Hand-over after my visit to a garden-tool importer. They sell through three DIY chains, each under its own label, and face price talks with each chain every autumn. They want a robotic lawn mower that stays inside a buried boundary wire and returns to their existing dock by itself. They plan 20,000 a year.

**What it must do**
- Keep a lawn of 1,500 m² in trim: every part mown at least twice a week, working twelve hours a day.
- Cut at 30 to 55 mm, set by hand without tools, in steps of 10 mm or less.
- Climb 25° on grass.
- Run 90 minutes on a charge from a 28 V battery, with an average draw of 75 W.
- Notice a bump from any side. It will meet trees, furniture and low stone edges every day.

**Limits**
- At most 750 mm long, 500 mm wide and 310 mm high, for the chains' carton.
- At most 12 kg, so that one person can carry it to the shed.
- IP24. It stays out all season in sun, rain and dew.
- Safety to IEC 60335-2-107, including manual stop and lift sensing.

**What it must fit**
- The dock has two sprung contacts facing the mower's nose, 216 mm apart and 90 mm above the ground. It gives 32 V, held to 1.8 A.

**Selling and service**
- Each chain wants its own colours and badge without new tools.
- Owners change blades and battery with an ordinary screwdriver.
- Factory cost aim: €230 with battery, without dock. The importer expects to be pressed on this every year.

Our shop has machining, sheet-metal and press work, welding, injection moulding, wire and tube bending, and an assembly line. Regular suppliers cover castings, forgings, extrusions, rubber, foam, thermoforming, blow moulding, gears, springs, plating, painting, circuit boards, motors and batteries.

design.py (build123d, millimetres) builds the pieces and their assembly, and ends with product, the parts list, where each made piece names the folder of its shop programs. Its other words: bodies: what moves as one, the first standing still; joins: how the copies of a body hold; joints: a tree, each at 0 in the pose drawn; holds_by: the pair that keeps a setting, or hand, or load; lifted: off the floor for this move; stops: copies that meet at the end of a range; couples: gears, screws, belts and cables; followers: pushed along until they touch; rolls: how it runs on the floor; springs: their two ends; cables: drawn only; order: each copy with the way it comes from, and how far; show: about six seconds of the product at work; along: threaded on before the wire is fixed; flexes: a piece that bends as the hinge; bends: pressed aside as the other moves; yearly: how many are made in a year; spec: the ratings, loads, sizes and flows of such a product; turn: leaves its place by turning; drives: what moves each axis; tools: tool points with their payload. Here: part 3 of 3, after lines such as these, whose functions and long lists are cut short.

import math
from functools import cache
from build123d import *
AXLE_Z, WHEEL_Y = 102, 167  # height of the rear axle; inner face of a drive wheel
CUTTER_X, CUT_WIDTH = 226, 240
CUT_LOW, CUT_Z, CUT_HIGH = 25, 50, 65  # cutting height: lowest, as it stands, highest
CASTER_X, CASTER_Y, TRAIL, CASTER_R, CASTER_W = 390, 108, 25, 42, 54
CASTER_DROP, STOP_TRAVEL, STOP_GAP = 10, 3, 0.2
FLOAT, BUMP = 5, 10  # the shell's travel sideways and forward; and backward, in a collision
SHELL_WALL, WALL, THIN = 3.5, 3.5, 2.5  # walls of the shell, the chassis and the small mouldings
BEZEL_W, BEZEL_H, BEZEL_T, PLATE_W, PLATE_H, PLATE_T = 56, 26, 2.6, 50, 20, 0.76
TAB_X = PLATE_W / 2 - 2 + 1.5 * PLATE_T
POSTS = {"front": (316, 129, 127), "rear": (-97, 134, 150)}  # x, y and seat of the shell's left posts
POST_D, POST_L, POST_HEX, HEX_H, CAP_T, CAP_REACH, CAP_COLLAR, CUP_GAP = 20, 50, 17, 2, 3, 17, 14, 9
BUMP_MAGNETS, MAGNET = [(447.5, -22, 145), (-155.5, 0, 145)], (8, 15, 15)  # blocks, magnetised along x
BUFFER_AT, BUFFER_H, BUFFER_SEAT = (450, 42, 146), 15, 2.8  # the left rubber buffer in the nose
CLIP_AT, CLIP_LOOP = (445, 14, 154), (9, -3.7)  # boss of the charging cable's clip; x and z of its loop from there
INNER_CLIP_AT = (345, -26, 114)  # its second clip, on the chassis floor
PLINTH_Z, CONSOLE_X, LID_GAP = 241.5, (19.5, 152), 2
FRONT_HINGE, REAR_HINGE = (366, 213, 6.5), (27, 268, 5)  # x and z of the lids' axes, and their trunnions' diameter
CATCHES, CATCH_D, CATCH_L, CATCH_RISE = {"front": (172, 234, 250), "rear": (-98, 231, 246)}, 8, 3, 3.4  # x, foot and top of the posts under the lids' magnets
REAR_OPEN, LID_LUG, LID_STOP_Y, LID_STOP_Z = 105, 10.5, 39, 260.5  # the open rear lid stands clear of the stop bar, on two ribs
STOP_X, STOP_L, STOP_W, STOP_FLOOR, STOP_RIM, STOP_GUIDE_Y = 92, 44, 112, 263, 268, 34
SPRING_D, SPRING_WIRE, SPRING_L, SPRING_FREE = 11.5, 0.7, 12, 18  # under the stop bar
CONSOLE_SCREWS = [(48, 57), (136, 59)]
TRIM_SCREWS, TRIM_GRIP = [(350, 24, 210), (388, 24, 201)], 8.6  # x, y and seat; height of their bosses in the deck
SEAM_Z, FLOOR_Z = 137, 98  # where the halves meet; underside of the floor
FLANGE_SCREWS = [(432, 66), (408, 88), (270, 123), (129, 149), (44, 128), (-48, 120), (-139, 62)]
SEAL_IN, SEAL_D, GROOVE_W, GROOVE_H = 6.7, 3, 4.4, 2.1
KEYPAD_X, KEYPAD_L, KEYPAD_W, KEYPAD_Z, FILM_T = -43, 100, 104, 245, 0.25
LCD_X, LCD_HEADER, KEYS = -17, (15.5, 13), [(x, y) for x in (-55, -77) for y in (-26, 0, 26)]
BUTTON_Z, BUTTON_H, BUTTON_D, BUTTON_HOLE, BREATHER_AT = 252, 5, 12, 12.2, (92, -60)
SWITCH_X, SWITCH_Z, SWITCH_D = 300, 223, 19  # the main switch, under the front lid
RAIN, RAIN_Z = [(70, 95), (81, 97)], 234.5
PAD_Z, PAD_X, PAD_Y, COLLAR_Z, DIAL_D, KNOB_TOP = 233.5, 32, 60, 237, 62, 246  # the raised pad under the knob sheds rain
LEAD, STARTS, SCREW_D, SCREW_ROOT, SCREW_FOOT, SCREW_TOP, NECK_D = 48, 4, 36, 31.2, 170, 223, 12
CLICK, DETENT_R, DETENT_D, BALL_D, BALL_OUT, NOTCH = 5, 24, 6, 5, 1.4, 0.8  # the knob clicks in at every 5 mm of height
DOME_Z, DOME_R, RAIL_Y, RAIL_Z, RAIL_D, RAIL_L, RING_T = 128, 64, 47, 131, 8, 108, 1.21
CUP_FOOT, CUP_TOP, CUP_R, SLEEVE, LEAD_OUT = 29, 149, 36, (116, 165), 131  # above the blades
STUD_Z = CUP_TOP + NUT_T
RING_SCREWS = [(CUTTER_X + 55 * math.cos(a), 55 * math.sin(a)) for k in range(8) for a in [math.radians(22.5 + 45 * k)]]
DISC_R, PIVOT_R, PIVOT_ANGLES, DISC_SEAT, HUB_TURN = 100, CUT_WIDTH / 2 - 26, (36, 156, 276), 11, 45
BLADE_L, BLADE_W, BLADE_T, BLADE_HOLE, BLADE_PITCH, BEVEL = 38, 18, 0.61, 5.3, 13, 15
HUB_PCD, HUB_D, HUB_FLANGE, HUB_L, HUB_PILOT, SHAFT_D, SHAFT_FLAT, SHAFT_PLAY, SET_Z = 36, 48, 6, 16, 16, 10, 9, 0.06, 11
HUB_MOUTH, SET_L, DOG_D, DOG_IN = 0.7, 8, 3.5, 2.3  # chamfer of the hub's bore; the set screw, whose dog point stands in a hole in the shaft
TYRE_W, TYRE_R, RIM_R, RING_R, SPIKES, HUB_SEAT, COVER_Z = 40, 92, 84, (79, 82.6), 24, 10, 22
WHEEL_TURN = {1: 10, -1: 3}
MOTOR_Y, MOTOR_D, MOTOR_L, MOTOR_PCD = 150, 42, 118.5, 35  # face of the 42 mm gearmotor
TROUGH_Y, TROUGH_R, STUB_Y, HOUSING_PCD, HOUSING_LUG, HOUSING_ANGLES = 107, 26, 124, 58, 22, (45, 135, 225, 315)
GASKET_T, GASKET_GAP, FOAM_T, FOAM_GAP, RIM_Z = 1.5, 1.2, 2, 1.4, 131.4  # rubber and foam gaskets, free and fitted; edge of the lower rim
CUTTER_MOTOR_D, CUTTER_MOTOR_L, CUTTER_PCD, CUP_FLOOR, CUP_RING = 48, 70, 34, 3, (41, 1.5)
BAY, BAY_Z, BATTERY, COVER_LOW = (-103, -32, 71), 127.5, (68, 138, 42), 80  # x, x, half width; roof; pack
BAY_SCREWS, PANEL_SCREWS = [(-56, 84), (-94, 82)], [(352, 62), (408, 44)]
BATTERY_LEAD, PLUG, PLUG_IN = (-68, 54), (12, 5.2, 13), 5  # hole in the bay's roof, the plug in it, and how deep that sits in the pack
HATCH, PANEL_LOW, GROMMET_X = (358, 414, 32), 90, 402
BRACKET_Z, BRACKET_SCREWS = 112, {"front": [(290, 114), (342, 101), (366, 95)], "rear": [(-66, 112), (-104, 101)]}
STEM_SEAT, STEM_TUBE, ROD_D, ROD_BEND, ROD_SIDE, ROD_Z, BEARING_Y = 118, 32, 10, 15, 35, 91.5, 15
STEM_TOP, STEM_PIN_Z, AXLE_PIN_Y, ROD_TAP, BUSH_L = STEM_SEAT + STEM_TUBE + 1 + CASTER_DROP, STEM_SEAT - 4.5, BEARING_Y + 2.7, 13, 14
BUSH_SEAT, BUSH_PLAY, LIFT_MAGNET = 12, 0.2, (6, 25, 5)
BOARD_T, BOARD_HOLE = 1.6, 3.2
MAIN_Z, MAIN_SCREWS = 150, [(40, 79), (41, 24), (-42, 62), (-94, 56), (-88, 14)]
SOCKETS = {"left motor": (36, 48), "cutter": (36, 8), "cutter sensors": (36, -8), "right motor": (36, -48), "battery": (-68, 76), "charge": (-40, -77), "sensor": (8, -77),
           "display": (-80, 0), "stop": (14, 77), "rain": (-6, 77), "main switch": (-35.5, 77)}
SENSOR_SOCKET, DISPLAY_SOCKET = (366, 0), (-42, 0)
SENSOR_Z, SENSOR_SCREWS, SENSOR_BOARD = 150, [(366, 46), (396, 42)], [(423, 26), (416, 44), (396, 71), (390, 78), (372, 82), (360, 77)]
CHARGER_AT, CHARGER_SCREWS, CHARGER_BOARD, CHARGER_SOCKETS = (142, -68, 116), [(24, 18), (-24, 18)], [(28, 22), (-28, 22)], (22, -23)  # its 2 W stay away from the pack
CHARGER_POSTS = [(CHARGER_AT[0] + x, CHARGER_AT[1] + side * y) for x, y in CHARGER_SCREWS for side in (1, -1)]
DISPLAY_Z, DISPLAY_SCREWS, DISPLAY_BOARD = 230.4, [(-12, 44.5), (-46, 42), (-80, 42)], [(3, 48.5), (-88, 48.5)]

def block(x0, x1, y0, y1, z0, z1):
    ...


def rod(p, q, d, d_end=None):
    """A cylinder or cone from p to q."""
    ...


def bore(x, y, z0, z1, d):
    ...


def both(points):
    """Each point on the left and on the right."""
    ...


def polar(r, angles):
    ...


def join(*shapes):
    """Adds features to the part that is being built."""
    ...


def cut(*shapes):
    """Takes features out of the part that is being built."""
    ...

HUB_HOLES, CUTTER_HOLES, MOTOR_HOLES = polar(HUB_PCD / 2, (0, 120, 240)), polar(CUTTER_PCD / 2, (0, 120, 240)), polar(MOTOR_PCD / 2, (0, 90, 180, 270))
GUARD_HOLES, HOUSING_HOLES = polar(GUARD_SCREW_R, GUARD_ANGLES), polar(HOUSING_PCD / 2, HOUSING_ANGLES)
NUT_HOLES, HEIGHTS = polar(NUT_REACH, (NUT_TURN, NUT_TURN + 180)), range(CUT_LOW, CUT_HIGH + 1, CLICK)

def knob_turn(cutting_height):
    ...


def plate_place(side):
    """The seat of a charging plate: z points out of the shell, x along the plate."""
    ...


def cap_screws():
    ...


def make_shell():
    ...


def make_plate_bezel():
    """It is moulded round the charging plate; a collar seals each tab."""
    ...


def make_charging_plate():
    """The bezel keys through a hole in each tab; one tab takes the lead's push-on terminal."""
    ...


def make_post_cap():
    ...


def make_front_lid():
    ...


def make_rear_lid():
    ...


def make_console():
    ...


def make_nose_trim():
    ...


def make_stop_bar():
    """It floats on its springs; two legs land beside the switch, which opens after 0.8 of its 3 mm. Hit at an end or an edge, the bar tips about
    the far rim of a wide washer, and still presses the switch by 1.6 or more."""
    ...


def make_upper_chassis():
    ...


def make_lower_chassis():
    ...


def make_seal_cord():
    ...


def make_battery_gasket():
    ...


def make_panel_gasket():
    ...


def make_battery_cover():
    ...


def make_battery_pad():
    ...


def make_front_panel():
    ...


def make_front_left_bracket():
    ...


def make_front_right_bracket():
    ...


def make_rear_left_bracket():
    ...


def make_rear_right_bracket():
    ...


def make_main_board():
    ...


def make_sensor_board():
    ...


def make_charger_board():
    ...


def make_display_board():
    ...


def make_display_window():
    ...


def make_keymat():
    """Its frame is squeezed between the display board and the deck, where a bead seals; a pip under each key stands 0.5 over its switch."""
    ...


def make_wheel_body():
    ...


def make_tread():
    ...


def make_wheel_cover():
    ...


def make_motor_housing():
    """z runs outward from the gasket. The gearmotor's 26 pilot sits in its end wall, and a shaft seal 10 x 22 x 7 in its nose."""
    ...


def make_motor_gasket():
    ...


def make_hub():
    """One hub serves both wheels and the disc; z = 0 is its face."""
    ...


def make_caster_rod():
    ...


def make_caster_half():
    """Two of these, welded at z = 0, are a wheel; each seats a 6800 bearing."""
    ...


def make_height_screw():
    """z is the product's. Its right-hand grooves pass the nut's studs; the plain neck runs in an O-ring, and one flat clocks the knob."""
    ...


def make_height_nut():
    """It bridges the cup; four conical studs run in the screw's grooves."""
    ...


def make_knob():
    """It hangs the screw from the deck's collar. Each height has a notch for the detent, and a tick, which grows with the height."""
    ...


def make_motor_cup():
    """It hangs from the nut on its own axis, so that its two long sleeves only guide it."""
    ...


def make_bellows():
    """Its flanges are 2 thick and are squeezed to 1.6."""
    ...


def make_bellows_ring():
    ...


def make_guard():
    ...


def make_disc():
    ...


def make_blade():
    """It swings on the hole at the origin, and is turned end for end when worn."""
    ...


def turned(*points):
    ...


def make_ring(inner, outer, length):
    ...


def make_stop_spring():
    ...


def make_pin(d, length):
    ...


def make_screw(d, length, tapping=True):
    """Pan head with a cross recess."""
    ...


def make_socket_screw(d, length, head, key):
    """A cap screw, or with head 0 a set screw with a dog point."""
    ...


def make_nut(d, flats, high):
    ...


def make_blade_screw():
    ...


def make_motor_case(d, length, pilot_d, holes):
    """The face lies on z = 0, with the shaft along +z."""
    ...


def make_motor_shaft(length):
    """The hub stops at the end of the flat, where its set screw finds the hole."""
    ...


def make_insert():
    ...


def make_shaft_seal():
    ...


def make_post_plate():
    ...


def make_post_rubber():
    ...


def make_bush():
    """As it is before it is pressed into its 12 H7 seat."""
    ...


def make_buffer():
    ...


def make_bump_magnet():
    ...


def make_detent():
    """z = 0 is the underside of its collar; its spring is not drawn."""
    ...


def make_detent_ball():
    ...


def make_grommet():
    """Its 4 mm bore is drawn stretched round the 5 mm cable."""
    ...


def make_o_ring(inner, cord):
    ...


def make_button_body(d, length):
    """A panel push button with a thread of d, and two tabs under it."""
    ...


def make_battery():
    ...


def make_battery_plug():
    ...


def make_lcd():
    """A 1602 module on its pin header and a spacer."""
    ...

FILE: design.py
def make_solder_tag():
    with BuildPart() as tag:
        with BuildSketch():
            Circle(3.2)
            Rectangle(3, 11, align=(Align.CENTER, Align.MAX))
            Circle(1.6, mode=Mode.SUBTRACT)
        extrude(amount=0.5)
    return tag.part


def make_cable_clip():
    """A nylon P-clip; its loop lies along y, beside the screw, and is drawn as it sits on the 5 mm cable."""
    x, z = CLIP_LOOP
    with BuildPart() as clip:
        join(block(-4.5, x, -4, 4, -2, 0), rod((x, -4, z), (x, 4, z), 7.4))
        cut(rod((x, -5, z), (x, 5, z), 5), bore(0, 0, -3, 1, 3.9))
    return clip.part


# ---------------------------------------------------------------- assembly

SIDES = {1: "left", -1: "right"}
FLIP = Rot(180, 0, 0)
CUTTER = Pos(CUTTER_X, 0, CUT_Z)


def axle_place(side, y, turn=0.0):
    """On the rear axle, with z pointing outward."""
    return Pos(0, side * y, AXLE_Z) * Rot(-90 * side, 0, 0) * Rot(0, 0, 90 + turn)


def upward(points, z=None):
    """Screws that are driven from below."""
    return [Pos(p[0], p[1], p[2] if z is None else z) * FLIP for p in points]


def loom(d, finish, *corners):
    """A cable by its corners, (x, y, z) on the chassis or (body, x, y, z); each is rounded to four diameters. The bend after a change of body hangs free."""
    spots = [(p[0], Vector(*p[1:])) if isinstance(p[0], str) else ("chassis", Vector(*p)) for p in corners]
    through = [(*spots[0], spots[1][1] - spots[0][1])]
    for (before, a), (body, b), (_, c) in zip(spots, spots[1:], spots[2:]):
        u, v = b - a, c - b
        reach = min(4 * d * math.tan(math.radians(u.get_angle(v)) / 2) if body == before else math.inf, 0.48 * u.length, 0.48 * v.length)
        through += [(before, b - u.normalized() * reach, u), (body, b + v.normalized() * reach, v)]
    through.append((*spots[-1], spots[-1][1] - spots[-2][1]))
    return {"d": d, "finish": finish, "through": [[body, [round(v, 2) for v in p], [round(v, 3) for v in way.normalized()]] for body, p, way in through]}


def socket(name, above=0.0, dx=0.0, dy=0.0):
    return SOCKETS[name][0] + dx, SOCKETS[name][1] + dy, MAIN_Z + BOARD_T + above


def charger_socket(k, above=0.0):
    return CHARGER_AT[0] + CHARGER_SOCKETS[k], CHARGER_AT[1], CHARGER_AT[2] + BOARD_T + above


def copies(name, first, last=None):
    return [f"{name}-{k}" for k in range(first, (last or first) + 1)]


def tapped(d, pitch, holes, z0, z1):
    return [{"male": False, "d": d, "pitch": pitch, "from": [x, y, z0], "to": [x, y, z1]} for x, y in holes]


if __name__ == "__main__":
    wheels = [axle_place(s, WHEEL_Y, WHEEL_TURN[s]) for s in SIDES]
    hubs = [*(w * Pos(0, 0, HUB_SEAT) for w in wheels), CUTTER * Rot(0, 0, HUB_TURN) * Pos(0, 0, DISC_SEAT) * FLIP]
    housings = [axle_place(s, STUB_Y + GASKET_GAP) for s in SIDES]
    motors = [axle_place(s, MOTOR_Y) for s in SIDES]
    cutter_motor = CUTTER * Pos(0, 0, CUP_FOOT + CUP_FLOOR) * FLIP
    pivots = [CUTTER * Rot(0, 0, a) * Pos(PIVOT_R, 0, 0) for a in PIVOT_ANGLES]
    stems = [Pos(CASTER_X, s * CASTER_Y, 0) for s in SIDES]
    rollers = [stem * Pos(-TRAIL, 0, CASTER_R) * Rot(90, 0, 0) for stem in stems]
    bearings = [r * Pos(0, 0, z) for r in rollers for z in (-BEARING_Y, BEARING_Y - 5)]
    posts = [Pos(*p) for p in both(POSTS.values())]
    guides = [Pos(STOP_X, s * STOP_GUIDE_Y, STOP_FLOOR) for s in SIDES]
    bay_x = (BAY[0] + BAY[1]) / 2

    screw_42x16, screw_35x13, screw_35x19, screw_35x35, screw_29x10 = (make_screw(*size) for size in ((4.2, 16), (3.5, 13), (3.5, 19), (3.5, 35), (2.9, 9.5)))
    screw_m3, screw_m4, screw_m5, screw_m5_long = (make_screw(d, length, False) for d, length in ((3, 10), (4, 10), (5, 12), (5, 16)))
    cap_screw, set_screw, blade_screw = make_socket_screw(4, 10, 7, 3), make_socket_screw(5, SET_L, 0, 2.5), make_blade_screw()
    wheel_body, tread, wheel_cover, hub, housing, motor_gasket = make_wheel_body(), make_tread(), make_wheel_cover(), make_hub(), make_motor_housing(), make_motor_gasket()
    gearmotor, gearmotor_shaft, shaft_seal = make_motor_case(MOTOR_D, MOTOR_L, 26, MOTOR_HOLES), make_motor_shaft(WHEEL_Y + HUB_SEAT - MOTOR_Y), make_shaft_seal()
    caster_rod, caster_half, bush, blade, bezel, plate = make_caster_rod(), make_caster_half(), make_bush(), make_blade(), make_plate_bezel(), make_charging_plate()
    post_cap, post_plate, post_rubber, tag, nut_m3 = make_post_cap(), make_post_plate(), make_post_rubber(), make_solder_tag(), make_nut(3, 5.5, 2.4)
    inner_ring, outer_ring, rail, spring_pin = make_ring(10, 12.9, 5), make_ring(13.2, 19, 5), make_pin(RAIL_D, RAIL_L), make_pin(3, 18)
    magnet, buffer = make_bump_magnet(), make_buffer()
    thrust_washer, stem_washer, axle_washer, guide_washer = make_ring(10.5, 20, 2), make_ring(5.3, 15, 1.2), make_ring(5.3, 12, 1), make_ring(4.3, 25, 1.25)
    lift_magnet, insert, stop_spring, clip, lid_magnet = make_ring(*LIFT_MAGNET), make_insert(), make_stop_spring(), make_cable_clip(), make_pin(CATCH_D, CATCH_L)
    seal_m3, seal_35, seal_m4, axle_spacer, axle_pin = make_ring(3.6, 7.5, 1), make_ring(4.1, 7, 1), make_ring(4.5, 7, 1), make_ring(10.2, 13, 1), make_pin(3, 14)
    sleeve = make_ring(10.2, 13, 2 * BEARING_Y - 10)
    clips = [Pos(*CLIP_AT), Pos(*INNER_CLIP_AT) * FLIP]
    deck_screws = upward(both(CONSOLE_SCREWS), PLINTH_Z - WALL) + [p * Pos(0, 0, TRIM_GRIP) for p in upward(both(TRIM_SCREWS))]

    assembly = Compound(children=[
        Pos() * make_lower_chassis(),  # Lower chassis-1
        Pos() * make_upper_chassis(),  # Upper chassis-1
        Pos(0, 0, SEAM_Z - GROOVE_H) * make_seal_cord(),  # Seal cord-1
        *[p * screw_42x16 for p in upward(both(FLANGE_SCREWS), RIM_Z - 0.4)],  # Flange screw
        Pos() * make_shell(),  # Shell-1
        *[plate_place(s) * bezel for s in SIDES],  # Plate bezel
        *[plate_place(s) * Pos(0, 0, BEZEL_T - PLATE_T) * plate for s in SIDES],  # Charging plate
        *[Pos(*p) * magnet for p in BUMP_MAGNETS],  # Bump magnet
        *[Pos(*p) * buffer for p in both([BUFFER_AT])],  # Buffer
        *[p * screw_29x10 for p in upward(both([BUFFER_AT]), BUFFER_AT[2] - BUFFER_SEAT)],  # Buffer screw
        *[p * clip for p in clips],  # Cable clip
        *[p * Pos(0, 0, -2) * FLIP * screw_35x13 for p in clips],  # Clip screw
        *[p * post_plate for p in posts],  # Post foot
        *[p * post_rubber for p in posts],  # Post rubber
        *[p * Pos(0, 0, POST_L) * FLIP * post_plate for p in posts],  # Post head
        *[p * Pos(0, 0, POST_L) * post_cap for p in posts],  # Post cap
        *[p * Pos(0, 0, -3) * FLIP * screw_m5 for p in posts],  # Post foot screw
        *[p * Pos(0, 0, POST_L + CAP_T) * screw_m5 for p in posts],  # Post head screw
        *[p * Pos(0, 0, CAP_T) * screw_42x16 for p in upward(cap_screws())],  # Post cap screw
        Pos() * make_front_left_bracket(),  # Front left bracket-1
        Pos() * make_front_right_bracket(),  # Front right bracket-1
        Pos() * make_rear_left_bracket(),  # Rear left bracket-1
        Pos() * make_rear_right_bracket(),  # Rear right bracket-1
        *[p * screw_42x16 for p in upward(both(BRACKET_SCREWS["front"] + BRACKET_SCREWS["rear"]), BRACKET_Z - 3)],  # Bracket screw
        *[p * housing for p in housings],  # Motor housing
        *[axle_place(s, STUB_Y - (GASKET_T - GASKET_GAP) / 2) * motor_gasket for s in SIDES],  # Motor gasket
        *[p * Pos(x, y, HOUSING_LUG) * screw_35x35 for p in housings for x, y in HOUSING_HOLES],  # Housing screw
        *[p * gearmotor for p in motors],  # Gearmotor
        *[axle_place(s, MOTOR_Y, WHEEL_TURN[s]) * gearmotor_shaft for s in SIDES],  # Gearmotor shaft
        *[p * Pos(x, y, 4) * seal_m4 for p in motors for x, y in MOTOR_HOLES],  # Gearmotor screw seal
        *[p * Pos(x, y, 5) * cap_screw for p in motors for x, y in MOTOR_HOLES],  # Gearmotor screw
        *[p * Pos(0, 0, 9) * FLIP * shaft_seal for p in motors],  # Shaft seal
        *[p * hub for p in hubs],  # Hub
        *[p * Pos(SHAFT_D / 2 - SHAFT_FLAT + DOG_IN - SET_L, 0, -SET_Z) * Rot(0, -90, 0) * set_screw for p in hubs],  # Set screw
        *[p * Pos(x, y, 3.5) * screw_m4 for p in hubs for x, y in HUB_HOLES],  # Hub screw
        *[p * wheel_body for p in wheels],  # Wheel body
        *[p * tread for p in wheels],  # Tread
        *[p * wheel_cover for p in wheels],  # Wheel cover
        *[p * caster_rod for p in stems],  # Caster rod
        *[p * q * bush for p in stems for q in (Pos(0, 0, STEM_SEAT) * FLIP, Pos(0, 0, STEM_SEAT + STEM_TUBE))],  # Caster bush
        *[p * Pos(0, 0, STEM_SEAT - 3) * thrust_washer for p in stems],  # Thrust washer
        *[p * Pos(0, 9, STEM_PIN_Z) * Rot(90, 0, 0) * spring_pin for p in stems],  # Stem pin
        *[p * Pos(0, 0, STEM_TOP) * stem_washer for p in stems],  # Stem washer
        *[p * Pos(0, 0, STEM_TOP + 1.2) * lift_magnet for p in stems],  # Lift magnet
        *[p * Pos(0, 0, STEM_TOP + 1.2 + LIFT_MAGNET[2]) * screw_m5_long for p in stems],  # Stem screw
        *[p * q * caster_half for p in rollers for q in (Pos(), FLIP)],  # Caster half
        *[p * inner_ring for p in bearings],  # Bearing inner ring
        *[p * outer_ring for p in bearings],  # Bearing outer ring
        *[p * Pos(0, 0, 5 - BEARING_Y) * sleeve for p in rollers],  # Bearing sleeve
        *[p * Pos(-7, 0, -AXLE_PIN_Y) * Rot(0, 90, 0) * axle_pin for p in rollers],  # Axle pin
        *[p * Pos(0, 0, 1.5 - AXLE_PIN_Y) * axle_spacer for p in rollers],  # Axle spacer
        *[p * Pos(0, 0, BEARING_Y) * axle_washer for p in rollers],  # Axle washer
        *[p * Pos(0, 0, BEARING_Y + 1) * screw_m5 for p in rollers],  # Axle screw
        *[Pos(CUTTER_X, s * RAIL_Y, RAIL_Z) * rail for s in SIDES],  # Guide rail
        CUTTER * make_motor_cup(),  # Motor cup-1
        cutter_motor * Pos(0, 0, 0.57) * make_o_ring(*CUP_RING),  # Motor O-ring-1
        cutter_motor * make_motor_case(CUTTER_MOTOR_D, CUTTER_MOTOR_L, 22, CUTTER_HOLES),  # Cutter motor-1
        cutter_motor * Rot(0, 0, -HUB_TURN) * make_motor_shaft(CUP_FOOT + CUP_FLOOR - DISC_SEAT),  # Cutter motor shaft-1
        *[cutter_motor * Pos(x, y, CUP_FLOOR) * cap_screw for x, y in CUTTER_HOLES],  # Cutter motor screw
        CUTTER * make_height_nut(),  # Height nut-1
        *[CUTTER * Pos(x, y, STUD_Z) * screw_35x13 for x, y in NUT_HOLES],  # Bridge screw
        Pos(CUTTER_X, 0, 0) * make_height_screw(),  # Height screw-1
        Pos(CUTTER_X, 0, COLLAR_Z - 1.6) * make_o_ring(NECK_D, 2),  # Neck O-ring-1
        Pos(CUTTER_X + DETENT_R, 0, PAD_Z) * make_detent(),  # Detent-1
        Pos(CUTTER_X + DETENT_R, 0, PAD_Z + 1 + BALL_OUT - BALL_D / 2) * make_detent_ball(),  # Detent ball-1
        Pos(CUTTER_X, 0, 0) * make_knob(),  # Knob-1
        Pos(CUTTER_X, 0, KNOB_TOP) * screw_29x10,  # Knob screw-1
        CUTTER * make_bellows(),  # Bellows-1
        Pos(CUTTER_X, 0, DOME_Z - 1.6 - RING_T) * make_bellows_ring(),  # Bellows ring-1
        *[p * screw_35x13 for p in upward(RING_SCREWS, DOME_Z - 1.6 - RING_T)],  # Ring screw
        CUTTER * make_guard(),  # Guard-1
        *[CUTTER * p * screw_35x13 for p in upward(GUARD_HOLES, CUP_FOOT - 4)],  # Guard screw
        CUTTER * make_disc(),  # Disc-1
        *[p * Pos(0, 0, 1) * FLIP * insert for p in pivots],  # Blade insert
        *[p * blade for p in pivots],  # Blade
        *[p * FLIP * blade_screw for p in pivots],  # Blade screw
        Pos(bay_x, 0, BAY_Z - BATTERY[2]) * make_battery(),  # Battery-1
        Pos(*BATTERY_LEAD, BAY_Z - PLUG_IN) * make_battery_plug(),  # Battery plug-1
        Pos(bay_x, 0, COVER_LOW + WALL) * make_battery_pad(),  # Battery pad-1
        Pos(0, 0, FLOOR_Z - (FOAM_T + FOAM_GAP) / 2) * make_battery_gasket(),  # Battery gasket-1
        Pos() * make_battery_cover(),  # Battery cover-1
        *[p * screw_35x13 for p in upward(both(BAY_SCREWS), FLOOR_Z - FOAM_GAP - WALL)],  # Cover screw
        Pos(0, 0, FLOOR_Z - (FOAM_T + FOAM_GAP) / 2) * make_panel_gasket(),  # Panel gasket-1
        Pos() * make_front_panel(),  # Front panel-1
        Pos(GROMMET_X, 0, PANEL_LOW) * make_grommet(),  # Grommet-1
        *[p * screw_35x13 for p in upward(both(PANEL_SCREWS), FLOOR_Z - WALL)],  # Panel screw
        Pos(0, 0, MAIN_Z) * make_main_board(),  # Main board-1
        Pos(0, 0, SENSOR_Z) * make_sensor_board(),  # Sensor board-1
        *[Pos(x, y, MAIN_Z + BOARD_T) * screw_29x10 for x, y in both(MAIN_SCREWS + SENSOR_SCREWS)],  # Board screw
        Pos(*CHARGER_AT) * make_charger_board(),  # Charger board-1
        *[Pos(x, y, CHARGER_AT[2] + BOARD_T) * screw_29x10 for x, y in CHARGER_POSTS],  # Charger screw
        Pos(0, 0, DISPLAY_Z) * make_display_board(),  # Display board-1
        Pos(LCD_X, 0, DISPLAY_Z + BOARD_T) * make_lcd(),  # LCD-1
        *[p * screw_29x10 for p in upward(both(DISPLAY_SCREWS), DISPLAY_Z)],  # Display screw
        Pos() * make_keymat(),  # Keymat-1
        Pos(LCD_X, 0, KEYPAD_Z) * make_display_window(),  # Display window-1
        Pos(*BREATHER_AT, PLINTH_Z) * turned((0, 0), (7, 0), (7, 0.4), (0, 0.4)),  # Breather-1
        *[Pos(x, y, RAIN_Z) * seal_m3 for x, y in RAIN],  # Rain seal
        *[Pos(x, y, RAIN_Z + 1) * screw_m3 for x, y in RAIN],  # Rain contact
        *[Pos(x, y, RAIN_Z - 5.5) * tag for x, y in RAIN],  # Rain tag
        *[Pos(x, y, RAIN_Z - 7.9) * nut_m3 for x, y in RAIN],  # Rain nut
        Pos(STOP_X, 0, BUTTON_Z) * make_button_body(BUTTON_D, 18),  # Stop switch-1
        Pos(STOP_X, 0, BUTTON_Z - 1) * make_pin(BUTTON_D - 3, BUTTON_H + 1),  # Stop switch button-1
        Pos(STOP_X, 0, BUTTON_Z - WALL - 3) * make_nut(BUTTON_D, 14, 3),  # Stop switch nut-1
        Pos(SWITCH_X, 0, SWITCH_Z) * make_button_body(SWITCH_D, 28),  # Main switch-1
        Pos(SWITCH_X, 0, SWITCH_Z - 2.6) * make_pin(SWITCH_D - 3, 6),  # Main switch button-1
        Pos(SWITCH_X, 0, SWITCH_Z - WALL - 3) * make_nut(SWITCH_D, 22, 3),  # Main switch nut-1
        Pos() * make_console(),  # Console-1
        *[p * seal_35 for p in deck_screws],  # Deck screw seal
        *[p * Pos(0, 0, 1) * screw_35x13 for p in deck_screws[:4]],  # Console screw
        Pos() * make_stop_bar(),  # Stop bar-1
        *[p * stop_spring for p in guides],  # Stop spring
        *[p * Pos(0, 0, -THIN) * FLIP * guide_washer for p in guides],  # Stop washer
        *[p * Pos(0, 0, -THIN - 1.25) * FLIP * screw_35x13 for p in guides],  # Stop screw
        Pos() * make_front_lid(),  # Front lid-1
        Pos() * make_rear_lid(),  # Rear lid-1
        *[Pos(x, 0, top + CATCH_RISE) * lid_magnet for x, _, top in CATCHES.values()],  # Lid magnet
        *[Pos(x, 0, top) * screw_35x13 for x, _, top in CATCHES.values()],  # Lid striker
        Pos() * make_nose_trim(),  # Nose trim-1
        *[p * Pos(0, 0, 1) * screw_35x19 for p in deck_screws[4:]],  # Trim screw
    ])

BLACK, GLOSS, ORANGE, GREY, SMOKE = "#2c2c2e plastic", "#111113 plastic", "#ff6a08 plastic", "#ccd0d6 plastic", "#19141a plastic"
MADE = {
    "Shell": ("ASA", "#3a3a3d plastic"), "Plate bezel": ("ASA", ORANGE), "Charging plate": ("brass C260", "nickel"), "Post cap": ("PA6-GF30", BLACK),
    "Lower chassis": ("PP-GF30", BLACK), "Upper chassis": ("PC-ABS", ORANGE), "Front panel": ("PP-GF30", BLACK), "Battery cover": ("PP-GF30", BLACK),
    "Front left bracket": ("PA6-GF30", BLACK), "Front right bracket": ("PA6-GF30", BLACK), "Rear left bracket": ("PA6-GF30", BLACK),
    "Rear right bracket": ("PA6-GF30", BLACK),
    "Console": ("ASA", GREY), "Nose trim": ("ASA", GREY), "Front lid": ("PC", SMOKE), "Rear lid": ("PC", SMOKE), "Stop bar": ("ASA", "#ee2a32 plastic"),
    "Stop spring": ("stainless steel 304", "stainless steel"), "Display window": ("PET", "clear"), "Keymat": ("silicone", "grey rubber"),
    "Motor housing": ("PP-GF30", BLACK), "Motor gasket": ("rubber EPDM", "black rubber"), "Hub": ("aluminium A380", "aluminium"),
    "Wheel body": ("PP", ORANGE), "Tread": ("TPE", "black rubber"), "Wheel cover": ("ASA", GLOSS),
    "Caster rod": ("structural steel S355", "zinc steel"), "Caster half": ("ASA", BLACK),
    "Motor cup": ("PA6-GF30", BLACK), "Height screw": ("acetal (POM)", "white plastic"), "Height nut": ("PA6", BLACK), "Knob": ("ABS", ORANGE),
    "Bellows": ("rubber EPDM", "black rubber"),
    "Bellows ring": ("stainless steel 304", "stainless steel"), "Guard": ("PP-GF30", BLACK), "Disc": ("PA6-GF30", BLACK),
    "Blade": ("stainless steel 420", "stainless steel"),
    "Battery gasket": ("foam", "black foam"), "Panel gasket": ("foam", "black foam"), "Battery pad": ("foam", "dark grey foam"),
    "Main board": ("FR4", "green"), "Sensor board": ("FR4", "green"), "Display board": ("FR4", "green"), "Charger board": ("FR4", "green"),
}
# All machine screws and set screws are bought with a thread-locking patch.
STAINLESS = {
    "TAPPING 4.2x16": ["Flange screw", "Bracket screw", "Post cap screw"], "TAPPING 3.5x19": ["Trim screw"], "TAPPING 3.5x35": ["Housing screw"],
    "TAPPING 2.9x9.5": ["Board screw", "Charger screw", "Display screw", "Knob screw", "Buffer screw"],
    "TAPPING 3.5x13": ["Clip screw", "Bridge screw", "Ring screw", "Guard screw", "Cover screw", "Panel screw", "Console screw", "Stop screw"],
    "ISO7045 M5x12": ["Post foot screw", "Post head screw", "Axle screw"], "ISO7045 M5x16": ["Stem screw"], "ISO7045 M4x10": ["Hub screw"],
    "ISO7045 M3x10": ["Rain contact"],
    "ISO4762 M4x10": ["Gearmotor screw", "Cutter motor screw"], "ISO4032 M3": ["Rain nut"], "ISO7089 M10": ["Thrust washer"],
    f"ground stainless shaft {RAIL_D} h9 x {RAIL_L}, ends chamfered": ["Guide rail"], "spring pin 3 x 18": ["Stem pin"], "large washer M5, 15 x 1.2": ["Stem washer"], "washer 5.3 x 12 x 1": ["Axle washer"],
    "penny washer M4, 25 x 1.25": ["Stop washer"], "spring pin 3 x 14": ["Axle pin"], "spacer washer 10.2 x 13 x 1": ["Axle spacer"],
    "spacer sleeve 10.2 x 13 x 20": ["Bearing sleeve"],
}
SEALS = {"Rain seal": "M3, 3.6 x 7.5 x 1", "Deck screw seal": "M3.5, 4.1 x 7 x 1", "Gearmotor screw seal": "M4, 4.5 x 7 x 1"}
GEARMOTOR = "brushless planetary gear motor 42 mm, 100:1, 24 V 1.3 A, with Hall sensors, shaft with flat and set-screw hole"
CUTTER_MOTOR = "brushless motor 48 mm, 28 V 2.7 A, 60 W at 2900 rpm, with Hall sensors and sealed bearings, shaft with flat and set-screw hole"
BEARING = "deep groove ball bearing 6800-2RS, 10 x 19 x 5"
POST = "waisted rubber buffer mount 20 x 50 M5, two tapped holes, hexagon ends 17 across flats"
BUTTON = "panel push button 12 mm, momentary, raised, snap action, normally closed, opens at 0.8 of 3 mm stroke, 2 A, IP65"
SWITCH = "latching panel push switch 19 mm, on-off, 15 A 30 V DC, IP67"
DETENT = "spring ball plunger 6 x 7, smooth body with collar, stainless, ball 5, stroke 1.6, 6 to 12 N"
MOTOR_LEADS = [(4, "black rubber", -6.25), (3, "grey plastic", 3.75)]  # three phases; Hall sensors

BATTERY_LEADS = [(2.6, "red plastic", 3.96), (2.6, "black plastic", 0), (1.4, "white plastic", -3.96)]  # plus, minus, thermistor
UP, DOWN = [0, 0, 1], [0, 0, -1]


def put(names, way, travel, **more):
    return {"put": names if isinstance(names, list) else [names], "from": way, "travel": travel, **more}


def group(name, first, *steps):
    return {"group": name, "steps": [{"put": first if isinstance(first, list) else [first]}, *steps]}


def drive_steps(k, side):
    out, name = [0, side, 0], SIDES[side]
    set_way = list(axle_place(side, 0, WHEEL_TURN[side]).x_axis.direction * -1)
    return [
        group(f"{name} drive", f"Motor housing-{k}", put(f"Shaft seal-{k}", [0, -side, 0], 40), put([f"Gearmotor-{k}", f"Gearmotor shaft-{k}"], [0, -side, 0], 60),
              put(copies("Gearmotor screw seal", 4 * k - 3, 4 * k), out, 15), put(copies("Gearmotor screw", 4 * k - 3, 4 * k), out, 18), put(f"Hub-{k}", out, 20),
              put(f"Set screw-{k}", set_way, 10)),
        put(f"Motor gasket-{k}", out, 10), put(f"@{name} drive", out, 110), put(copies("Housing screw", 4 * k - 3, 4 * k), out, 40),
    ]


def caster_steps(k, side):
    name, pair = SIDES[side], (2 * k - 1, 2 * k)
    return [
        group(f"{name} roller", f"Caster half-{pair[0]}", put(f"Caster half-{pair[1]}", [0, 1, 0], 10), put(f"Bearing sleeve-{k}", [0, 1, 0], 40),
              *(put([f"Bearing inner ring-{n}", f"Bearing outer ring-{n}"], [0, way, 0], 20) for n, way in zip(pair, (1, -1)))),
        group(f"{name} caster", f"Caster rod-{k}", put(f"Stem pin-{k}", [0, 1, 0], 20), put(f"Axle pin-{k}", [1, 0, 0], 20), put(f"Thrust washer-{k}", UP, 50),
              put(f"Axle spacer-{k}", [0, -1, 0], 40), put(f"@{name} roller", [0, -1, 0], 50), put(f"Axle washer-{k}", [0, -1, 0], 15),
              put(f"Axle screw-{k}", [0, -1, 0], 25)),
        group(f"{name} bracket", f"Front {name} bracket-1", put(f"Caster bush-{pair[0]}", DOWN, 40), put(f"Caster bush-{pair[1]}", UP, 18)),
        put(f"@{name} bracket", DOWN, 90), put(f"Rear {name} bracket-1", DOWN, 110), put([f"Bracket screw-{n}" for n in range(k, 11, 2)], DOWN, 25),
        put(f"@{name} caster", DOWN, 70), put(f"Stem washer-{k}", UP, 5), put(f"Lift magnet-{k}", UP, 8), put(f"Stem screw-{k}", UP, 20),
    ]


def wheel_steps(k, side):
    out = [0, side, 0]
    name = f"{SIDES[side]} wheel"
    return [group(name, f"Wheel body-{k}", put(f"Tread-{k}", out, 45)), put(f"@{name}", out, 30), put(copies("Hub screw", 3 * k - 2, 3 * k), out, 40),
            put(f"Wheel cover-{k}", out, 50)]


def in_clip(along, above=0.0):
    return "shell", CLIP_AT[0] + CLIP_LOOP[0], CLIP_AT[1] + along, CLIP_AT[2] + CLIP_LOOP[1] + above


def inner_clip():
    """The charging cable's corners before and behind the clip on the chassis floor."""
    x, y, z = INNER_CLIP_AT
    return [(x + CLIP_LOOP[0], y + along, z - CLIP_LOOP[1]) for along in (26, -40)]


def plate_lead(side):
    """A white lead from a plate's tab to the clip in the nose, where both enter the charging cable."""
    tab = [("shell", *(plate_place(side) * Pos(-side * TAB_X, 0, z)).position) for z in (-9, -26)]
    way = [(454, 32, 114)] if side > 0 else [(463, -30, 112), (463, 28, 112)]
    return loom(2, "white plastic", *tab, *(("shell", *p) for p in way), in_clip(19 + side, side * 1.1), in_clip(4, side * 1.1))


def motor_lead(side, d, finish, pin):
    """One of a wheel motor's two leads; pin is where it meets the socket, from the socket's middle."""
    name, beside = f"{SIDES[side]} motor", math.copysign(2.5, side * pin)
    x, y, z = 12 + beside, side * (8 + beside), AXLE_Z + 8
    return loom(d, finish, (x, side * (MOTOR_Y - MOTOR_L + 3), z), (x, y, z), (72, y, 128), (72, SOCKETS[name][1] + pin, MAIN_Z + 34), socket(name, 32, dy=pin),
                socket(name, dy=pin))


def cutter_lead(d, finish, name):
    """It hangs in a loop behind the cup, for the cup's travel."""
    end, top = SOCKETS[name][1], CUT_Z + LEAD_OUT
    y = math.copysign(3, end)
    on_cup = [(CUTTER_X - 20, y, CUT_Z + CUP_FOOT + CUP_FLOOR + CUTTER_MOTOR_L - 3), (CUTTER_X - 28.5, y, top), (CUTTER_X - 70, y, top)]
    return loom(d, finish, *(("cutter carrier", *p) for p in on_cup), (140, y, 122), (92, end, 122), (84, end, MAIN_Z + 34), socket(name, 32), socket(name))


def battery_lead(d, finish, pin):
    """Its loop under the main board lets the pack come out of the bay far enough to be unplugged."""
    x, start, back, turn = SOCKETS["battery"][0] + pin, BATTERY_LEAD[0] - 0.85 * pin, -47 + 0.85 * pin, -pin
    return loom(d, finish, (start, BATTERY_LEAD[1], BAY_Z - PLUG_IN + PLUG[2]), (start, BATTERY_LEAD[1], 146), (start, turn, 143), (back, turn, 143),
                (back, 42, 140), (x, 74, 143), (x, 97, 144), (x, 93, 172), socket("battery", 20, dx=pin), socket("battery", dx=pin))


product = {
    "name": "Robotic lawn mower",
    "yearly": 20000,
    "pieces": {
        **{name: {"folder": name.lower().replace(" ", "_"), "material": material, "finish": finish} for name, (material, finish) in MADE.items()},
        **{name: {"bought": part, "material": "stainless steel 304", "finish": "stainless steel"} for part, names in STAINLESS.items() for name in names},
        **{name: {"bought": f"bonded seal {size}, nitrile", "material": "stainless steel 304", "finish": "stainless steel", "grams": 0.15} for name, size in SEALS.items()},
        "Gearmotor": {"bought": GEARMOTOR, "material": "steel", "finish": "zinc steel", "grams": 620, "threads": tapped(4, 0.7, MOTOR_HOLES, 0, -8)},
        "Gearmotor shaft": {"bought": GEARMOTOR, "material": "hardened shaft steel", "finish": "steel", "grams": 30},
        "Cutter motor": {"bought": CUTTER_MOTOR, "material": "steel", "finish": "zinc steel", "grams": 545, "threads": tapped(4, 0.7, CUTTER_HOLES, 0, -8)},
        "Cutter motor shaft": {"bought": CUTTER_MOTOR, "material": "hardened shaft steel", "finish": "steel", "grams": 25},
        "Set screw": {"bought": "ISO 4028 set screw M5 x 8, dog point, hexagon socket", "material": "stainless steel 304", "finish": "stainless steel", "grams": 0.8,
                      "threads": [{"male": True, "d": 5, "pitch": 0.8, "from": [0, 0, 0], "to": [0, 0, 3 - SET_L]}]},
        "Buffer": {"bought": "rubber foot 15 x 15, screw hole M3, 5 kg", "material": "rubber", "finish": "black rubber", "grams": 2.2},
        "Detent": {"bought": DETENT, "material": "stainless steel 304", "finish": "stainless steel", "grams": 0.6},
        "Detent ball": {"bought": DETENT, "material": "stainless steel 420", "finish": "stainless steel", "grams": 0.5},
        "Shaft seal": {"bought": "rotary shaft seal 10 x 22 x 7, type A, nbr", "material": "rubber", "finish": "black rubber", "grams": 4.6},
        "Post foot": {"bought": POST, "material": "zinc steel", "finish": "zinc steel", "grams": 7, "threads": tapped(5, 0.8, [(0, 0)], 0, 10)},
        "Post rubber": {"bought": POST, "material": "rubber, 55 shore a", "finish": "black rubber", "grams": 11},
        "Post head": {"bought": POST, "material": "zinc steel", "finish": "zinc steel", "grams": 7, "threads": tapped(5, 0.8, [(0, 0)], 0, 10)},
        "Caster bush": {"bought": "flanged plain bush 10 x 12 x 15, flange 18, plastic", "material": "filled pa6 with solid lubricant",
                        "finish": "dark grey plastic", "grams": 0.9},
        "Bearing inner ring": {"bought": BEARING, "material": "bearing steel 100Cr6", "finish": "steel", "grams": 2},
        "Bearing outer ring": {"bought": BEARING, "material": "bearing steel 100Cr6", "finish": "steel", "grams": 3.4},
        "Lift magnet": {"bought": "ring magnet 25 x 6 x 5, magnetised along, neodymium N42", "material": "neodymium", "finish": "nickel", "grams": 17.4},
        "Bump magnet": {"bought": "block magnet 15 x 15 x 8, magnetised through its thickness, neodymium N42", "material": "neodymium", "finish": "nickel", "grams": 13.5},
        "Lid magnet": {"bought": f"MAGNET {CATCH_D}x{CATCH_L}"},
        "Lid striker": {"bought": "TAPPING 3.5x13", "material": "zinc steel", "finish": "zinc steel"},
        "Blade insert": {"bought": "INSERT M4x6"},
        "Blade screw": {"bought": "shoulder screw M4 x 6 for mower blades, shoulder 5 x 1", "material": "stainless steel 304", "finish": "stainless steel", "grams": 1.6,
                        "threads": [{"male": True, "d": 4, "pitch": 0.7, "from": [0, 0, -1], "to": [0, 0, -7]}]},
        "Neck O-ring": {"bought": f"ORING {NECK_D}x2"},
        "Motor O-ring": {"bought": "ORING {}x{}".format(*CUP_RING)},
        "Seal cord": {"bought": "square sealing cord 3 x 3, closed-cell EPDM sponge, 1460 long", "material": "foam", "finish": "black foam", "grams": 7},
        "Grommet": {"bought": "rubber grommet for a 10 mm hole, 10 x 4, 2.5 mm panel", "material": "rubber EPDM", "finish": "black rubber", "grams": 0.6},
        "Cable clip": {"bought": "nylon P-clip for 4.8 mm cable", "material": "PA6", "finish": "white plastic", "grams": 0.5},
        "Battery": {"bought": "lithium-ion battery pack 28 V 5 Ah, 7S2P 18650, with protection board, thermistor and MR30 socket", "material": "PVC",
                    "finish": "blue plastic", "grams": 900},
        "Battery plug": {"bought": "MR30 plug, 3 poles, keyed, 15 A", "material": "PA6", "finish": "yellow plastic", "grams": 2},
        "LCD": {"bought": "character LCD module 1602, 16 x 2, 80 x 36, 5 V, with pin headers", "material": "glass-filled epoxy board", "finish": "#7d9468 plastic",
                "grams": 33},
        "Breather": {"bought": "self-adhesive vent membrane 14 mm, ePTFE, IP67", "material": "PET", "finish": "white plastic", "grams": 0.1},
        "Rain tag": {"bought": "solder tag M3", "material": "brass", "finish": "tin", "grams": 0.2},
        "Stop switch": {"bought": BUTTON, "material": "stainless steel 304", "finish": "stainless steel", "grams": 5,
                        "threads": [{"male": True, "d": 12, "pitch": 0.75, "from": [0, 0, 0], "to": [0, 0, -12]}]},
        "Stop switch button": {"bought": BUTTON, "material": "stainless steel 304", "finish": "stainless steel", "grams": 0.8},
        "Stop switch nut": {"bought": BUTTON, "material": "nickel brass", "finish": "nickel", "grams": 1.1, "threads": tapped(12, 0.75, [(0, 0)], 0, 3)},
        "Main switch": {"bought": SWITCH, "material": "stainless steel 304", "finish": "stainless steel", "grams": 16,
                        "threads": [{"male": True, "d": SWITCH_D, "pitch": 1, "from": [0, 0, 0], "to": [0, 0, -12]}]},
        "Main switch button": {"bought": SWITCH, "material": "stainless steel 304", "finish": "stainless steel", "grams": 3},
        "Main switch nut": {"bought": SWITCH, "material": "nickel brass", "finish": "nickel", "grams": 3.4, "threads": tapped(SWITCH_D, 1, [(0, 0)], 0, 3)},
    },
    "bodies": {
        "chassis": ["Lower chassis-1"],
        **{f"{SIDES[s]} wheel": [f"{n}-{k}" for n in ("Gearmotor shaft", "Hub", "Set screw", "Wheel body", "Tread", "Wheel cover")] + copies("Hub screw", 3 * k - 2, 3 * k)
           for k, s in enumerate(SIDES, 1)},
        **{f"{SIDES[s]} caster": [f"{n}-{k}" for n in ("Caster rod", "Thrust washer", "Stem pin", "Stem washer", "Lift magnet", "Stem screw", "Axle pin",
                                                       "Axle spacer", "Bearing sleeve", "Axle washer", "Axle screw")]
           + copies("Bearing inner ring", 2 * k - 1, 2 * k) for k, s in enumerate(SIDES, 1)},
        **{f"{SIDES[s]} roller": copies("Caster half", 2 * k - 1, 2 * k) + copies("Bearing outer ring", 2 * k - 1, 2 * k) for k, s in enumerate(SIDES, 1)},
        "cutter carrier": ["Motor cup-1", "Motor O-ring-1", "Cutter motor-1", "Height nut-1", "Guard-1", *copies("Cutter motor screw", 1, 3),
                           *copies("Bridge screw", 1, 2), *copies("Guard screw", 1, 3)],
        "disc": ["Cutter motor shaft-1", "Hub-3", "Set screw-3", "Disc-1", *copies("Hub screw", 7, 9), *copies("Blade insert", 1, 3), *copies("Blade screw", 1, 3)],
        **{f"blade {k}": [f"Blade-{k}"] for k in (1, 2, 3)},
        "knob": ["Height screw-1", "Knob-1", "Knob screw-1"],
        "detent": ["Detent ball-1"],
        "posts": copies("Post rubber", 1, 4),
        "shell": ["Shell-1", "Cable clip-1", "Clip screw-1", *copies("Plate bezel", 1, 2), *copies("Charging plate", 1, 2), *copies("Bump magnet", 1, 2),
                  *copies("Buffer", 1, 2), *copies("Buffer screw", 1, 2), *copies("Post head", 1, 4),
                  *copies("Post cap", 1, 4), *copies("Post head screw", 1, 4), *copies("Post cap screw", 1, 8)],
        "front lid": ["Front lid-1", "Lid magnet-1"],
        "rear lid": ["Rear lid-1", "Lid magnet-2"],
        "stop bar": ["Stop bar-1", *copies("Stop washer", 1, 2), *copies("Stop screw", 1, 2)],
        "stop button": ["Stop switch button-1"],
        "main switch": ["Main switch button-1"],
    },
    "joins": [
        *([f"Plate bezel-{k}", "Shell-1", "weld"] for k in (1, 2)), *([f"Plate bezel-{k}", f"Charging plate-{k}", "overmould"] for k in (1, 2)),
        *([f"Bump magnet-{k}", "Shell-1", "glue"] for k in (1, 2)), ["Lid magnet-1", "Front lid-1", "glue"], ["Lid magnet-2", "Rear lid-1", "glue"],
        *([f"Shaft seal-{k}", f"Motor housing-{k}", "press"] for k in (1, 2)), *([f"Tread-{k}", f"Wheel body-{k}", "overmould"] for k in (1, 2)),
        *([f"Wheel cover-{k}", f"Wheel body-{k}", "snap"] for k in (1, 2)), *([f"Stem pin-{k}", f"Caster rod-{k}", "press"] for k in (1, 2)),
        *([f"Axle pin-{k}", f"Caster rod-{k}", "press"] for k in (1, 2)),
        *([f"Caster bush-{n}", f"Front {name} bracket-1", "press"] for k, name in enumerate(SIDES.values(), 1) for n in (2 * k - 1, 2 * k)),
        *([f"Guide rail-{k}", "Lower chassis-1", "press"] for k in (1, 2)), ["Detent-1", "Upper chassis-1", "press"],
        ["Battery plug-1", "Battery-1", "press"],
        *([f"Caster half-{k}", f"Caster half-{k + 1}", "weld"] for k in (1, 3)),
        *([f"Bearing outer ring-{k}", f"Caster half-{n}", "press"] for k, n in ((1, 2), (2, 1), (3, 4), (4, 3))),
        *([f"Blade insert-{k}", "Disc-1", "press"] for k in (1, 2, 3)),  # knurled, and sunk in hot
        ["LCD-1", "Display board-1", "solder"], ["Display window-1", "Upper chassis-1", "glue"], ["Breather-1", "Upper chassis-1", "glue"],
    ],
    "joints": [
        *({"name": f"{n} wheel", "type": "hinge", "on": "chassis", "moves": f"{n} wheel", "at": [0, s * MOTOR_Y, AXLE_Z], "axis": [0, 1, 0]} for s, n in SIDES.items()),
        *({"name": f"{n} caster", "type": "turn-slide", "on": "chassis", "moves": f"{n} caster", "at": [CASTER_X, s * CASTER_Y, STEM_SEAT + STEM_TUBE / 2], "axis": UP,
           "range": {"slide": [-CASTER_DROP, 0], "turn": [-180, 180]}, "holds_by": "load", "lifted": True} for s, n in SIDES.items()),
        *({"name": f"{n} roller", "type": "hinge", "on": f"{n} caster", "moves": f"{n} roller", "at": [CASTER_X - TRAIL, s * CASTER_Y, CASTER_R], "axis": [0, 1, 0]}
          for s, n in SIDES.items()),
        # The steep screw does not lock itself: the load turns it with up to 0.1 N m, and the detent holds an estimated 0.25
        {"name": "knob", "type": "hinge", "on": "chassis", "moves": "knob", "at": [CUTTER_X, 0, PAD_Z], "axis": UP, "range": [knob_turn(CUT_HIGH), knob_turn(CUT_LOW)],
         "holds_by": ["Detent ball-1", "Knob-1"]},
        {"name": "detent", "type": "slide", "on": "chassis", "moves": "detent", "at": [CUTTER_X + DETENT_R, 0, PAD_Z], "axis": DOWN, "range": [0, BALL_OUT]},
        {"name": "cutting height", "type": "slide", "on": "chassis", "moves": "cutter carrier", "at": [CUTTER_X, 0, CUT_Z + CUP_TOP], "axis": UP,
         "range": [CUT_LOW - CUT_Z, CUT_HIGH - CUT_Z]},
        {"name": "cutter", "type": "hinge", "on": "cutter carrier", "moves": "disc", "at": [CUTTER_X, 0, CUT_Z + CUP_FOOT + CUP_FLOOR], "axis": UP},
        *({"name": f"blade {k}", "type": "hinge", "on": "disc", "moves": f"blade {k}", "at": [CUTTER_X + x, y, CUT_Z + BLADE_T / 2], "axis": UP}
          for k, (x, y) in enumerate(polar(PIVOT_R, PIVOT_ANGLES), 1)),
        {"name": "bump", "type": "slide", "on": "chassis", "moves": "posts", "at": list(POSTS["rear"]), "axis": [1, 0, 0], "range": [-BUMP, FLOAT],
         "flexes": "Post rubber-3"},
        {"name": "side bump", "type": "slide", "on": "posts", "moves": "shell", "at": [*POSTS["rear"][:2], POSTS["rear"][2] + POST_L], "axis": [0, 1, 0],
         "range": [-FLOAT, FLOAT], "flexes": "Post rubber-3"},
        {"name": "front lid", "type": "hinge", "on": "chassis", "moves": "front lid", "at": [FRONT_HINGE[0], 0, FRONT_HINGE[1]], "axis": [0, 1, 0],
         "range": [0, 100], "holds_by": "hand"},
        {"name": "rear lid", "type": "hinge", "on": "chassis", "moves": "rear lid", "at": [REAR_HINGE[0], 0, REAR_HINGE[1]], "axis": [0, 1, 0], "range": [0, REAR_OPEN],
         "holds_by": "hand"},
        # The stop bar also tips, by up to 5 mm at its edges
        {"name": "stop", "type": "slide", "on": "chassis", "moves": "stop bar", "at": [STOP_X, 0, STOP_FLOOR - 3], "axis": DOWN, "range": [0, STOP_TRAVEL]},
        {"name": "stop button", "type": "slide", "on": "chassis", "moves": "stop button", "at": [STOP_X, 0, BUTTON_Z + 1.5], "axis": DOWN, "range": [0, 3]},
        {"name": "main switch", "type": "slide", "on": "chassis", "moves": "main switch", "at": [SWITCH_X, 0, SWITCH_Z], "axis": DOWN, "range": [-1.5, 1.4],
         "holds_by": ["Main switch button-1", "Main switch-1"]},
    ],
    "stops": [
        {"joint": "cutting height", "at": CUT_LOW - CUT_Z, "between": ["Motor cup-1", "Lower chassis-1"]},
        {"joint": "cutting height", "at": CUT_HIGH - CUT_Z, "between": ["Motor cup-1", "Upper chassis-1"]},
        {"joint": "rear lid", "at": REAR_OPEN, "between": ["Rear lid-1", "Upper chassis-1"]},
        {"joint": "stop", "at": 0, "between": ["Stop washer-1", "Console-1"]},
        {"joint": "stop", "at": STOP_TRAVEL, "between": ["Stop bar-1", "Upper chassis-1"]},
    ],
    "couples": [{"follows": "cutting height", "drive": "knob", "ratio": -LEAD / 360, "starts": STARTS, "between": ["Height nut-1", "Height screw-1"]}],
    "bends": [[f"Buffer-{k}", "Upper chassis-1"] for k in (1, 2)],
    "followers": [{"joint": "stop button", "between": ["Stop switch button-1", "Stop bar-1"], "toward": -1},
                  {"joint": "detent", "between": ["Detent ball-1", "Knob-1"], "toward": -1}],
    "springs": [
        *({"copy": f"Stop spring-{k}", "from": ["chassis", [STOP_X, s * STOP_GUIDE_Y, STOP_FLOOR]],
           "to": ["stop bar", [STOP_X, s * STOP_GUIDE_Y, STOP_FLOOR + SPRING_L]]} for k, s in enumerate(SIDES, 1)),
        {"copy": "Bellows-1", "from": ["chassis", [CUTTER_X, 0, DOME_Z]], "to": ["cutter carrier", [CUTTER_X, 0, CUT_Z + CUP_FOOT - 1.6]]},
    ],
    "drives": [
        *({"joint": f"{n} wheel", "by": [f"Gearmotor-{k}", f"Gearmotor shaft-{k}"], "rated": 3.4, "peak": 6.5, "speed": 282, "brake": False}
          for k, n in enumerate(SIDES.values(), 1)),
        {"joint": "cutter", "by": ["Cutter motor-1", "Cutter motor shaft-1"], "rated": 0.2, "peak": 0.5, "speed": 17400, "brake": False},
    ],
    "tools": [{"on": "Disc-1", "at": [CUTTER_X, 0, CUT_Z], "payload_kg": 0}],
    "rolls": {"along": [1, 0, 0], "wheels": [["left wheel", "Tread-1"], ["right wheel", "Tread-2"], ["left roller", "Caster half-1", "Caster half-2"],
                                             ["right roller", "Caster half-3", "Caster half-4"]]},
    # Supply: the pack gives 21 to 29.4 V through a 10 A fuse on the main board and the main switch; switched off, the bridges are dead and the pack
    # loses under 0.1 mA. The nose plates bring 32 V, held to 1.8 A by the dock, to the charger board, a step-down that ends at 29.0 V (4.15 V a cell) by itself,
    # and is off unless the processor enables it. Its loom takes the charge current through a shunt, and the dock's voltage to a divider, on the main board.
    # 28 V rail: two bridges for the wheel motors, 1.3 A rated and held to 2.5 A, on 3 A plugs; six MOSFETs for the cutter motor, 2.7 A rated and
    # held to 6.5 A by an amplified shunt, on a 10 A plug. Each motor has a 3-core lead, and a 5-core lead for its Hall sensors. The wheels speed up
    # at 0.5 m/s2 at most, to help keep the casters down on a slope, which is still to be tested.
    # 5 V rail, 3 A step-down from the 28 V rail or the dock: Hall sensors, stop latch, LCD and buzzer. 3.3 V rail, 1 A: processor, inertial sensor,
    # Wi-Fi, bump and lift sensors, coil amplifier.
    # Stop button, pressed or unplugged: without the processor, a latch falls and shorts the windings of all three motors, until the start key sets it.
    # Display loom: LCD, keys and the start key's own wire. Sensor loom: two wire coils, front bump and both lift sensors. Rain loom: the two contacts.
    # On the main board only the two wheel motors' plugs are alike; every other lead fits its own socket alone.
    # The leads of display, stop button, rain contacts and main switch are long enough to be plugged in with the top held 160 above its seat.
    "cables": [
        *(motor_lead(s, *lead) for s in SIDES for lead in MOTOR_LEADS),
        cutter_lead(5, "black rubber", "cutter"), cutter_lead(3, "grey plastic", "cutter sensors"),
        *(battery_lead(*lead) for lead in BATTERY_LEADS),
        *(plate_lead(s) for s in SIDES),
        loom(5, "black rubber", in_clip(4), in_clip(-20), ("shell", 450, -3, 110), (446, 0, 64), (GROMMET_X, 0, 64), (GROMMET_X, 0, 118), *inner_clip(),
             (270, -92, 122), (215, -88, 152), charger_socket(0, 38), charger_socket(0)),
        loom(4, "black rubber", charger_socket(1), charger_socket(1, 30), (40, -96, 188), socket("charge", 36), socket("charge")),
        loom(4, "grey plastic", (*SENSOR_SOCKET, SENSOR_Z + BOARD_T), (*SENSOR_SOCKET, 180), (320, -55, 176), (226, -78, 168), (90, -77, 178), socket("sensor", 28),
             socket("sensor")),
        loom(4, "grey plastic", (*DISPLAY_SOCKET, DISPLAY_Z), (*DISPLAY_SOCKET, 202), (-20, -56, 202), (70, -56, 198), (70, -20, 194), (-30, -16, 186), socket("display", 32),
             socket("display")),
        *(loom(1.4, "yellow plastic", (STOP_X + s * BUTTON_D / 5, 0, BUTTON_Z - 23), (STOP_X + s * BUTTON_D / 5, 0, 212 - s), (-70, 28, 208 - s), (-70, 56, 204 - s),
               socket("stop", 42 - s, s * 1.25), socket("stop", dx=s * 1.25)) for s in SIDES),
        *(loom(1.4, "blue plastic", (x, y - 10, RAIN_Z - 5.4), (x, y - 22, RAIN_Z - 8), (150, 62, 216 - s), (150, 38, 212 - s), socket("rain", 52 - s, s),
               socket("rain", dx=s)) for s, (x, y) in zip((-1, 1), RAIN)),
        *(loom(2.6, "red plastic", (SWITCH_X + s * SWITCH_D / 5, 0, SWITCH_Z - 33), (SWITCH_X + s * SWITCH_D / 5, 0, 166 - 2 * s), (280, 76, 166 - 2 * s), (120, 88, 172 - 2 * s),
               (30, 88, 182 - 2 * s), socket("main switch", 30 - 2 * s, 2 * s), socket("main switch", dx=2 * s)) for s in SIDES),
    ],
    "order": [
        {"put": ["Lower chassis-1"]},
        put(copies("Guide rail", 1, 2), UP, 20),
        group("cutter unit", "Motor cup-1", put("Motor O-ring-1", UP, 130), put(["Cutter motor-1", "Cutter motor shaft-1"], UP, 130),
              put(copies("Cutter motor screw", 1, 3), DOWN, 15), put("Height nut-1", UP, 20), put(copies("Bridge screw", 1, 2), UP, 15)),
        # In the open tub: the cup slides down its rails onto a prop of the pallet, and the screw is wound into its nut
        put("@cutter unit", UP, 190), put("Height screw-1", UP, 40, lead=LEAD, at=[CUTTER_X, 0, PAD_Z]),
        *(step for k, s in enumerate(SIDES, 1) for step in drive_steps(k, s)),
        put(["Main board-1", "Sensor board-1", "Charger board-1"], UP, 20), put(copies("Board screw", 1, 14) + copies("Charger screw", 1, 4), UP, 15),
        put("Cable clip-2", UP, 15), put("Clip screw-2", UP, 20),
        group("display", "Display board-1", put("LCD-1", UP, 10)),
        group("console", "Console-1", put(copies("Stop spring", 1, 2), UP, 20), put("Stop bar-1", UP, 25), put(copies("Stop washer", 1, 2), DOWN, 20),
              put(copies("Stop screw", 1, 2), DOWN, 20)),
        *(group(f"{end} lid", f"{end.capitalize()} lid-1", put(f"Lid magnet-{k}", DOWN, 40)) for k, end in enumerate(CATCHES, 1)),
        group("top", "Upper chassis-1", put("Keymat-1", DOWN, 120), put("@display", DOWN, 120), put(copies("Display screw", 1, 6), DOWN, 15),
              put(["Display window-1", "Breather-1"], UP, 10),
              put(copies("Rain seal", 1, 2), UP, 10), put(copies("Rain contact", 1, 2), UP, 15), put(copies("Rain tag", 1, 2), DOWN, 10),
              put(copies("Rain nut", 1, 2), DOWN, 10),
              put(["Stop switch-1", "Stop switch button-1"], UP, 30), put("Stop switch nut-1", DOWN, 30),
              put(["Main switch-1", "Main switch button-1"], UP, 40), put("Main switch nut-1", DOWN, 40), put(["Detent-1", "Detent ball-1"], UP, 10),
              put(copies("Lid striker", 1, 2), UP, 20), put("@front lid", UP, 50), put("@rear lid", UP, 50), put("@console", UP, 40),
              put(copies("Deck screw seal", 1, 8), DOWN, 10), put(copies("Console screw", 1, 4), DOWN, 20),
              {"put": ["Nose trim-1"], "path": [[0, 0, 2.5], [32, 0, 36]]}, put(copies("Trim screw", 1, 4), DOWN, 20)),
        put("Seal cord-1", UP, 100), put("@top", UP, 160), put(copies("Flange screw", 1, 14), DOWN, 20),
        *(put(name, UP, 15, aside={"Front lid-1": [0, 0, 60], "Lid magnet-1": [0, 0, 60]}) for name in ("Neck O-ring-1", "Knob-1", "Knob screw-1")),
        put("Bellows-1", DOWN, 80), put("Bellows ring-1", DOWN, 80), put(copies("Ring screw", 1, 8), DOWN, 40), put("Hub-3", DOWN, 20), put("Set screw-3", [*polar(-1, [HUB_TURN])[0], 0], 10),
        group("panel", "Front panel-1", put("Grommet-1", DOWN, 10), put("Panel gasket-1", UP, 10)), put("@panel", DOWN, 15), put(copies("Panel screw", 1, 4), DOWN, 20),
        *(step for k, s in enumerate(SIDES, 1) for step in caster_steps(k, s)),
        put("Guard-1", DOWN, 40), put(copies("Guard screw", 1, 3), DOWN, 20),
        group("disc", "Disc-1", put(copies("Blade insert", 1, 3), DOWN, 10), put(copies("Blade", 1, 3), DOWN, 5), put(copies("Blade screw", 1, 3), DOWN, 10)),
        put("@disc", DOWN, 30), put(copies("Hub screw", 7, 9), DOWN, 15),
        *(step for k, s in enumerate(SIDES, 1) for step in wheel_steps(k, s)),
        group("battery cover", "Battery cover-1", put(["Battery pad-1", "Battery gasket-1"], UP, 20)),
        group("battery", "Battery-1", put("Battery plug-1", UP, 10)),  # the plug hangs out of the bay on its leads
        put("@battery", DOWN, 60), put("@battery cover", DOWN, 25), put(copies("Cover screw", 1, 4), DOWN, 20),
        *(group(f"post {k}", [f"Post foot-{k}", f"Post rubber-{k}", f"Post head-{k}"], put(f"Post cap-{k}", UP, 18), put(f"Post head screw-{k}", UP, 15))
          for k in (1, 2, 3, 4)),
        *(group(f"plate {k}", f"Charging plate-{k}", put(f"Plate bezel-{k}", list(-plate_place(s).z_axis.direction), 18)) for k, s in enumerate(SIDES, 1)),
        group("shell", "Shell-1", *(put(f"@plate {k}", list(plate_place(s).z_axis.direction), 18) for k, s in enumerate(SIDES, 1)),
              put([*copies("Bump magnet", 1, 2), *copies("Buffer", 1, 2), "Cable clip-1"], DOWN, 20), put(["Clip screw-1", *copies("Buffer screw", 1, 2)], DOWN, 20),
              *(put(f"@post {k}", DOWN, 60) for k in (1, 2, 3, 4)), put(copies("Post cap screw", 1, 8), DOWN, 20)),
        put("@shell", UP, 250), put(copies("Post foot screw", 1, 4), DOWN, 50),
    ],
    "show": [
        {"move": {"front lid": 70, "rear lid": 70}, "seconds": 0.8},
        {"move": {"knob": knob_turn(30)}, "seconds": 1},
        {"move": {"front lid": 0, "rear lid": 0}, "seconds": 0.7},
        {"move": {"roll": 600, "cutter": 3600}, "seconds": 2, "steady": True},
        {"move": {"bump": -BUMP, "cutter": 3960}, "seconds": 0.2, "steady": True},
        {"move": {"bump": 0, "roll": 300, "left caster.turn": 180, "right caster.turn": 180, "cutter": 5760}, "seconds": 1.2},
        {"move": {"stop": STOP_TRAVEL}, "seconds": 0.3},
    ],
    "spec": {"size": [660, 445, 280], "grams": 10900, "volts": 28, "watts": 75, "ip": 24, "run_hours": 1.5},
}
